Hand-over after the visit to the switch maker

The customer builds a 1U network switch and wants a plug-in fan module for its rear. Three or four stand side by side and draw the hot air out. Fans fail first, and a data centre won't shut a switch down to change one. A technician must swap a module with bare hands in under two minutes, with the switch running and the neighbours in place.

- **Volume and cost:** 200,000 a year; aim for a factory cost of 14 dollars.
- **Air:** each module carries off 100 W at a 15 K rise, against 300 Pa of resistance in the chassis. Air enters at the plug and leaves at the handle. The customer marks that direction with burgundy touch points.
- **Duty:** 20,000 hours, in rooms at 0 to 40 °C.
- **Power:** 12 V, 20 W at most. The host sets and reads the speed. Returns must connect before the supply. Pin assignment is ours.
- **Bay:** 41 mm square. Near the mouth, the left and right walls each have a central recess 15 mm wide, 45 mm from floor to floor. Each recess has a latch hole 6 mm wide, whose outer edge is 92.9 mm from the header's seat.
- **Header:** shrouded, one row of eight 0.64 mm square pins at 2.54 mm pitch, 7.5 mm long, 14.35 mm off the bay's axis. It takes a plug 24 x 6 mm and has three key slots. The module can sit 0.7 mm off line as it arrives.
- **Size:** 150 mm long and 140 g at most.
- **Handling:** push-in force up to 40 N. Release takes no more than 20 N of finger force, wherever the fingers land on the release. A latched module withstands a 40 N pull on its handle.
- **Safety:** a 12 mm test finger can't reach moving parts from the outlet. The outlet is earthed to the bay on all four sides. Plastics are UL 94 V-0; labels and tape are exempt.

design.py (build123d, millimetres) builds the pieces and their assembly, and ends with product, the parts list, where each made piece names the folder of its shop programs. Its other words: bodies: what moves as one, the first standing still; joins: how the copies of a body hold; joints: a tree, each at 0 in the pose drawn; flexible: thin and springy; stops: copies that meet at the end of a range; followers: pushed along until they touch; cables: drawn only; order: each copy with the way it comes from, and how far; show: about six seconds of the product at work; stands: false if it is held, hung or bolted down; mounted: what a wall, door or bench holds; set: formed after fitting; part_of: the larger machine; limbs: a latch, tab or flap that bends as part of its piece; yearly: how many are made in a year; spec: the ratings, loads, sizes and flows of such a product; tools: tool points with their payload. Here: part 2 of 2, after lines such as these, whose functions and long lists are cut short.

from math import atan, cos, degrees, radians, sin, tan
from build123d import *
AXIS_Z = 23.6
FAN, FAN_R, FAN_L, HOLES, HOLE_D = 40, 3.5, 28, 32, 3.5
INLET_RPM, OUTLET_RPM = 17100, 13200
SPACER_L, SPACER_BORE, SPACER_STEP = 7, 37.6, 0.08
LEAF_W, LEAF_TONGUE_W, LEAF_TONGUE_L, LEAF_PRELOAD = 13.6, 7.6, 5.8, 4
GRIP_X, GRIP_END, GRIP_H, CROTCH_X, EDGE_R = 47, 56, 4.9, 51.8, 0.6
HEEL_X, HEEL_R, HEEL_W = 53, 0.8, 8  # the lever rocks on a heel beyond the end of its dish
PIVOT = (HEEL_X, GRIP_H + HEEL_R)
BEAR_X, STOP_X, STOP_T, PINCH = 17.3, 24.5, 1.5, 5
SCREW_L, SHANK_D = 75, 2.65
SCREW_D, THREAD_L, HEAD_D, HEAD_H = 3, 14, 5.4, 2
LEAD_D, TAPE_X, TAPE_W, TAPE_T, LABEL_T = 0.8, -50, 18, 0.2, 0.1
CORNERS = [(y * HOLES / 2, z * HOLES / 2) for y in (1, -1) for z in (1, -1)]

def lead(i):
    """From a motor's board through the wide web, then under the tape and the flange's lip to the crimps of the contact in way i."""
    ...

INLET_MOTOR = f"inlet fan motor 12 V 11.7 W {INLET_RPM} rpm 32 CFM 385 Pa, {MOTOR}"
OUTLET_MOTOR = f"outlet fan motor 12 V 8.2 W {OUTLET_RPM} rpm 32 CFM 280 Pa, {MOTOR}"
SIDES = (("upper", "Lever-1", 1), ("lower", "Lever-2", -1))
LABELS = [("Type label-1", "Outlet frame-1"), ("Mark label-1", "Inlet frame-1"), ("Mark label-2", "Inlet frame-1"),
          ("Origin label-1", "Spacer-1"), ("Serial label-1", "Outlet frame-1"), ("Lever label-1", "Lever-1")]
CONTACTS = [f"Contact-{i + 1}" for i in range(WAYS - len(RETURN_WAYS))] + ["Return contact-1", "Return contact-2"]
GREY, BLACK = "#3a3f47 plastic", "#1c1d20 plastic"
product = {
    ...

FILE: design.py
    "pieces": {
        "Housing": {"folder": "housing", "material": "PC-ABS V0", "finish": GREY},
        "Spacer": {"folder": "spacer", "material": "PC-ABS V0", "finish": GREY},
        "Lever": {"folder": "lever", "material": "PC-ABS V0", "finish": "#8e1f35 plastic"},
        "Shield": {"folder": "shield", "material": "stainless spring steel 301", "finish": "stainless steel"},
        "Inlet frame": {"folder": "inlet_frame", "material": "PBT-GF30 V0", "finish": BLACK},
        "Outlet frame": {"folder": "outlet_frame", "material": "PBT-GF30 V0", "finish": BLACK},
        "Inlet impeller": {"folder": "inlet_impeller", "material": "PBT-GF30 V0", "finish": BLACK},
        "Outlet impeller": {"folder": "outlet_impeller", "material": "PBT-GF30 V0", "finish": BLACK},
        "Snap bush": {"folder": "snap_bush", "material": "PA6 V0", "finish": BLACK, "flexible": True},
        "Connector holder": {"folder": "connector_holder", "material": "PBT-GF30 V0", "finish": "#26282d plastic"},
        "Contact": {"folder": "contact", "material": "phosphor bronze", "finish": "gold", "flexible": True, "set": True},
        "Return contact": {"folder": "return_contact", "material": "phosphor bronze", "finish": "gold", "flexible": True, "set": True},
        "Inlet stator": {"bought": INLET_MOTOR, "finish": "black plastic", "grams": 17},
        "Inlet rotor": {"bought": INLET_MOTOR, "finish": "brass", "grams": 14},
        "Outlet stator": {"bought": OUTLET_MOTOR, "finish": "black plastic", "grams": 17},
        "Outlet rotor": {"bought": OUTLET_MOTOR, "finish": "brass", "grams": 14},
        "Screw": {"bought": "thread-forming pan head screw for plastics 3 x 75", "material": "steel", "finish": "blackened steel",
                  "threads": [{"male": True, "d": SCREW_D, "pitch": -1, "from": [0, 0, THREAD_L - SCREW_L], "to": [0, 0, -SCREW_L]}]},
        "Tape": {"bought": "acetate cloth tape 18 wide", "material": "fabric", "finish": "#242321 fabric", "flexible": True},
        **{name: {"bought": f"blank polyester label {size}", "material": "PET", "finish": "white plastic", "flexible": True} for name, size in (
            ("Type label", "32 x 6.5"), ("Mark label", "6.5 x 6.5"), ("Origin label", "32 x 6"), ("Serial label", "26 x 8"), ("Lever label", "26.5 x 7.8"))},
    },
    "bodies": {"frame": ["Housing-1"], "inlet rotor": ["Inlet rotor-1", "Inlet impeller-1"], "outlet rotor": ["Outlet rotor-1", "Outlet impeller-1"],
               "upper lever": ["Lever-1", "Lever label-1"], "lower lever": ["Lever-2"]},
    "joins": [
        *[[f"{end} stator-1", f"{end} frame-1", "glue"] for end in ("Inlet", "Outlet")],
        *[[f"{end} impeller-1", f"{end} rotor-1", "glue"] for end in ("Inlet", "Outlet")],
        *[[f"Snap bush-{i + 1}", "Outlet frame-1", "snap"] for i in range(4)],
        *[[copy, "Connector holder-1", "snap"] for copy in CONTACTS],
        *[[copy, "Housing-1", "snap"] for _, copy, _ in SIDES],
        *[[label, on, "glue"] for label, on in [*LABELS, ("Tape-1", "Inlet frame-1")]],
    ],
    "joints": [
        *[{"name": f"{end} fan", "type": "hinge", "on": "frame", "moves": f"{end} rotor", "at": [way * FAN_L / 2 - FAN_L, 0, AXIS_Z], "axis": [1, 0, 0]}
          for end, way in (("inlet", -1), ("outlet", 1))],
        *[{"name": f"{side} pinch", "type": "hinge", "on": "frame", "moves": f"{side} lever", "at": [HEEL_X, 0, AXIS_Z + up * PIVOT[1]],
           "axis": [0, -up, 0], "range": [0, PINCH]} for side, _, up in SIDES],
    ],
    "limbs": [{"name": f"{side} latch", "of": "Shield-1", "at": [SPACER_L + 0.3, 0, AXIS_Z + up * FAN / 2], "axis": [0, up, 0], "range": [0, 22],
               "box": [[0.3, -LEAF_W / 2 - 0.2, up * 21.5 - 2.5], [16, LEAF_W / 2 + 0.2, up * 21.5 + 2.5]]} for side, _, up in SIDES],
    "followers": [{"joint": f"{side} latch", "between": [f"{side} latch", copy], "toward": -1} for side, copy, _ in SIDES],
    "stops": [{"joint": f"{side} pinch", "at": at, "between": [copy, "Housing-1"]} for side, copy, _ in SIDES for at in (0, PINCH)],
    # Four leads from each motor, each crimped in a contact: 12 V, return, PWM and tachometer. The host fuses and switches the supply.
    "cables": [{"d": LEAD_D, "finish": f"{colour} plastic", "through": lead(i)}
               for i, colour in enumerate(("red", "black", "green", "grey", "#d0306a", "#e8b820", "#e8702a", "#2a7fd0"))],
    # Each impeller is bonded and balanced on its motor before that goes into the frame; the leads are crimped before the contacts go in.
    "order": [
        *[step for end, way in (("Inlet", -1), ("Outlet", 1)) for step in (
            {"group": f"{end} wheel", "steps": [{"put": [f"{end} stator-1", f"{end} rotor-1"]},
                                                {"put": [f"{end} impeller-1"], "from": [way, 0, 0], "travel": 30}]},
            {"group": end, "steps": [{"put": [f"{end} frame-1"]}, {"put": [f"@{end} wheel"], "from": [way, 0, 0], "travel": 30}]})],
        {"group": "fans", "steps": [{"put": ["@Outlet"]}, {"put": ["@Inlet"], "from": [-1, 0, 0], "travel": 10},
                                    *[{"put": [f"Snap bush-{i + 1}"], "path": [[-12, 0, 0], [0, y, z]]} for i, (y, z) in enumerate(CORNERS)]]},
        {"group": "plug", "steps": [{"put": ["Connector holder-1"]}, *[{"put": [copy], "from": [1, 0, 0], "travel": 25} for copy in CONTACTS]]},
        {"put": ["Housing-1"]},
        *[{"put": [copy], "path": [[-3.4, 0, 0], [0, 0, up * 20]]} for _, copy, up in SIDES],
        {"put": ["Shield-1"], "from": [-1, 0, 0], "travel": 20},
        {"put": ["Spacer-1"], "from": [-1, 0, 0], "travel": 10},
        {"put": ["@fans"], "from": [-1, 0, 0], "travel": 10},
        {"put": ["@plug"], "from": [-1, 0, 0], "travel": 10},
        {"put": ["Tape-1"], "from": [0, 1, 0], "travel": 25},
        {"put": [f"Screw-{i + 1}" for i in range(4)], "from": [-1, 0, 0], "travel": 100},
        {"put": [label for label, _ in LABELS if label != "Serial label-1"], "from": [0, 0, 1], "travel": 20},
        {"put": ["Serial label-1"], "from": [0, 1, 0], "travel": 10},
    ],
    "show": [{"move": {"inlet fan": -1440, "outlet fan": 1440 * OUTLET_RPM // INLET_RPM}, "seconds": 3, "steady": True},
             *[{"move": {"upper pinch": at, "lower pinch": at}, "seconds": 0.75} for at in (PINCH, 0, PINCH, 0)]],
    "spec": {"mates": [["Outlet frame-1", "fan 40"]], "volts": 12, "watts": 20, "grams": 129,
             "swap": {"pull": [1, 0, 0], "grip": "Housing-1", "release": "upper pinch", "tools": False},
             "air": {"in": [-1, 0, 0], "watts": 100, "rise": 15}, "amps": {"Contact-1": 0.98, "Return contact-1": 0.98, "Contact-4": 0.68, "Return contact-2": 0.68},
             "work": [{"drive": f"{side} pinch", "by": "finger", "out": f"{side} latch", "travel": 19} for side, _, _ in SIDES],
             "loads": [{"on": "Housing-1", "newtons": 40, "way": [way, 0, 0], "at": [GRIP_END, 0, AXIS_Z]} for way in (1, -1)]},
}
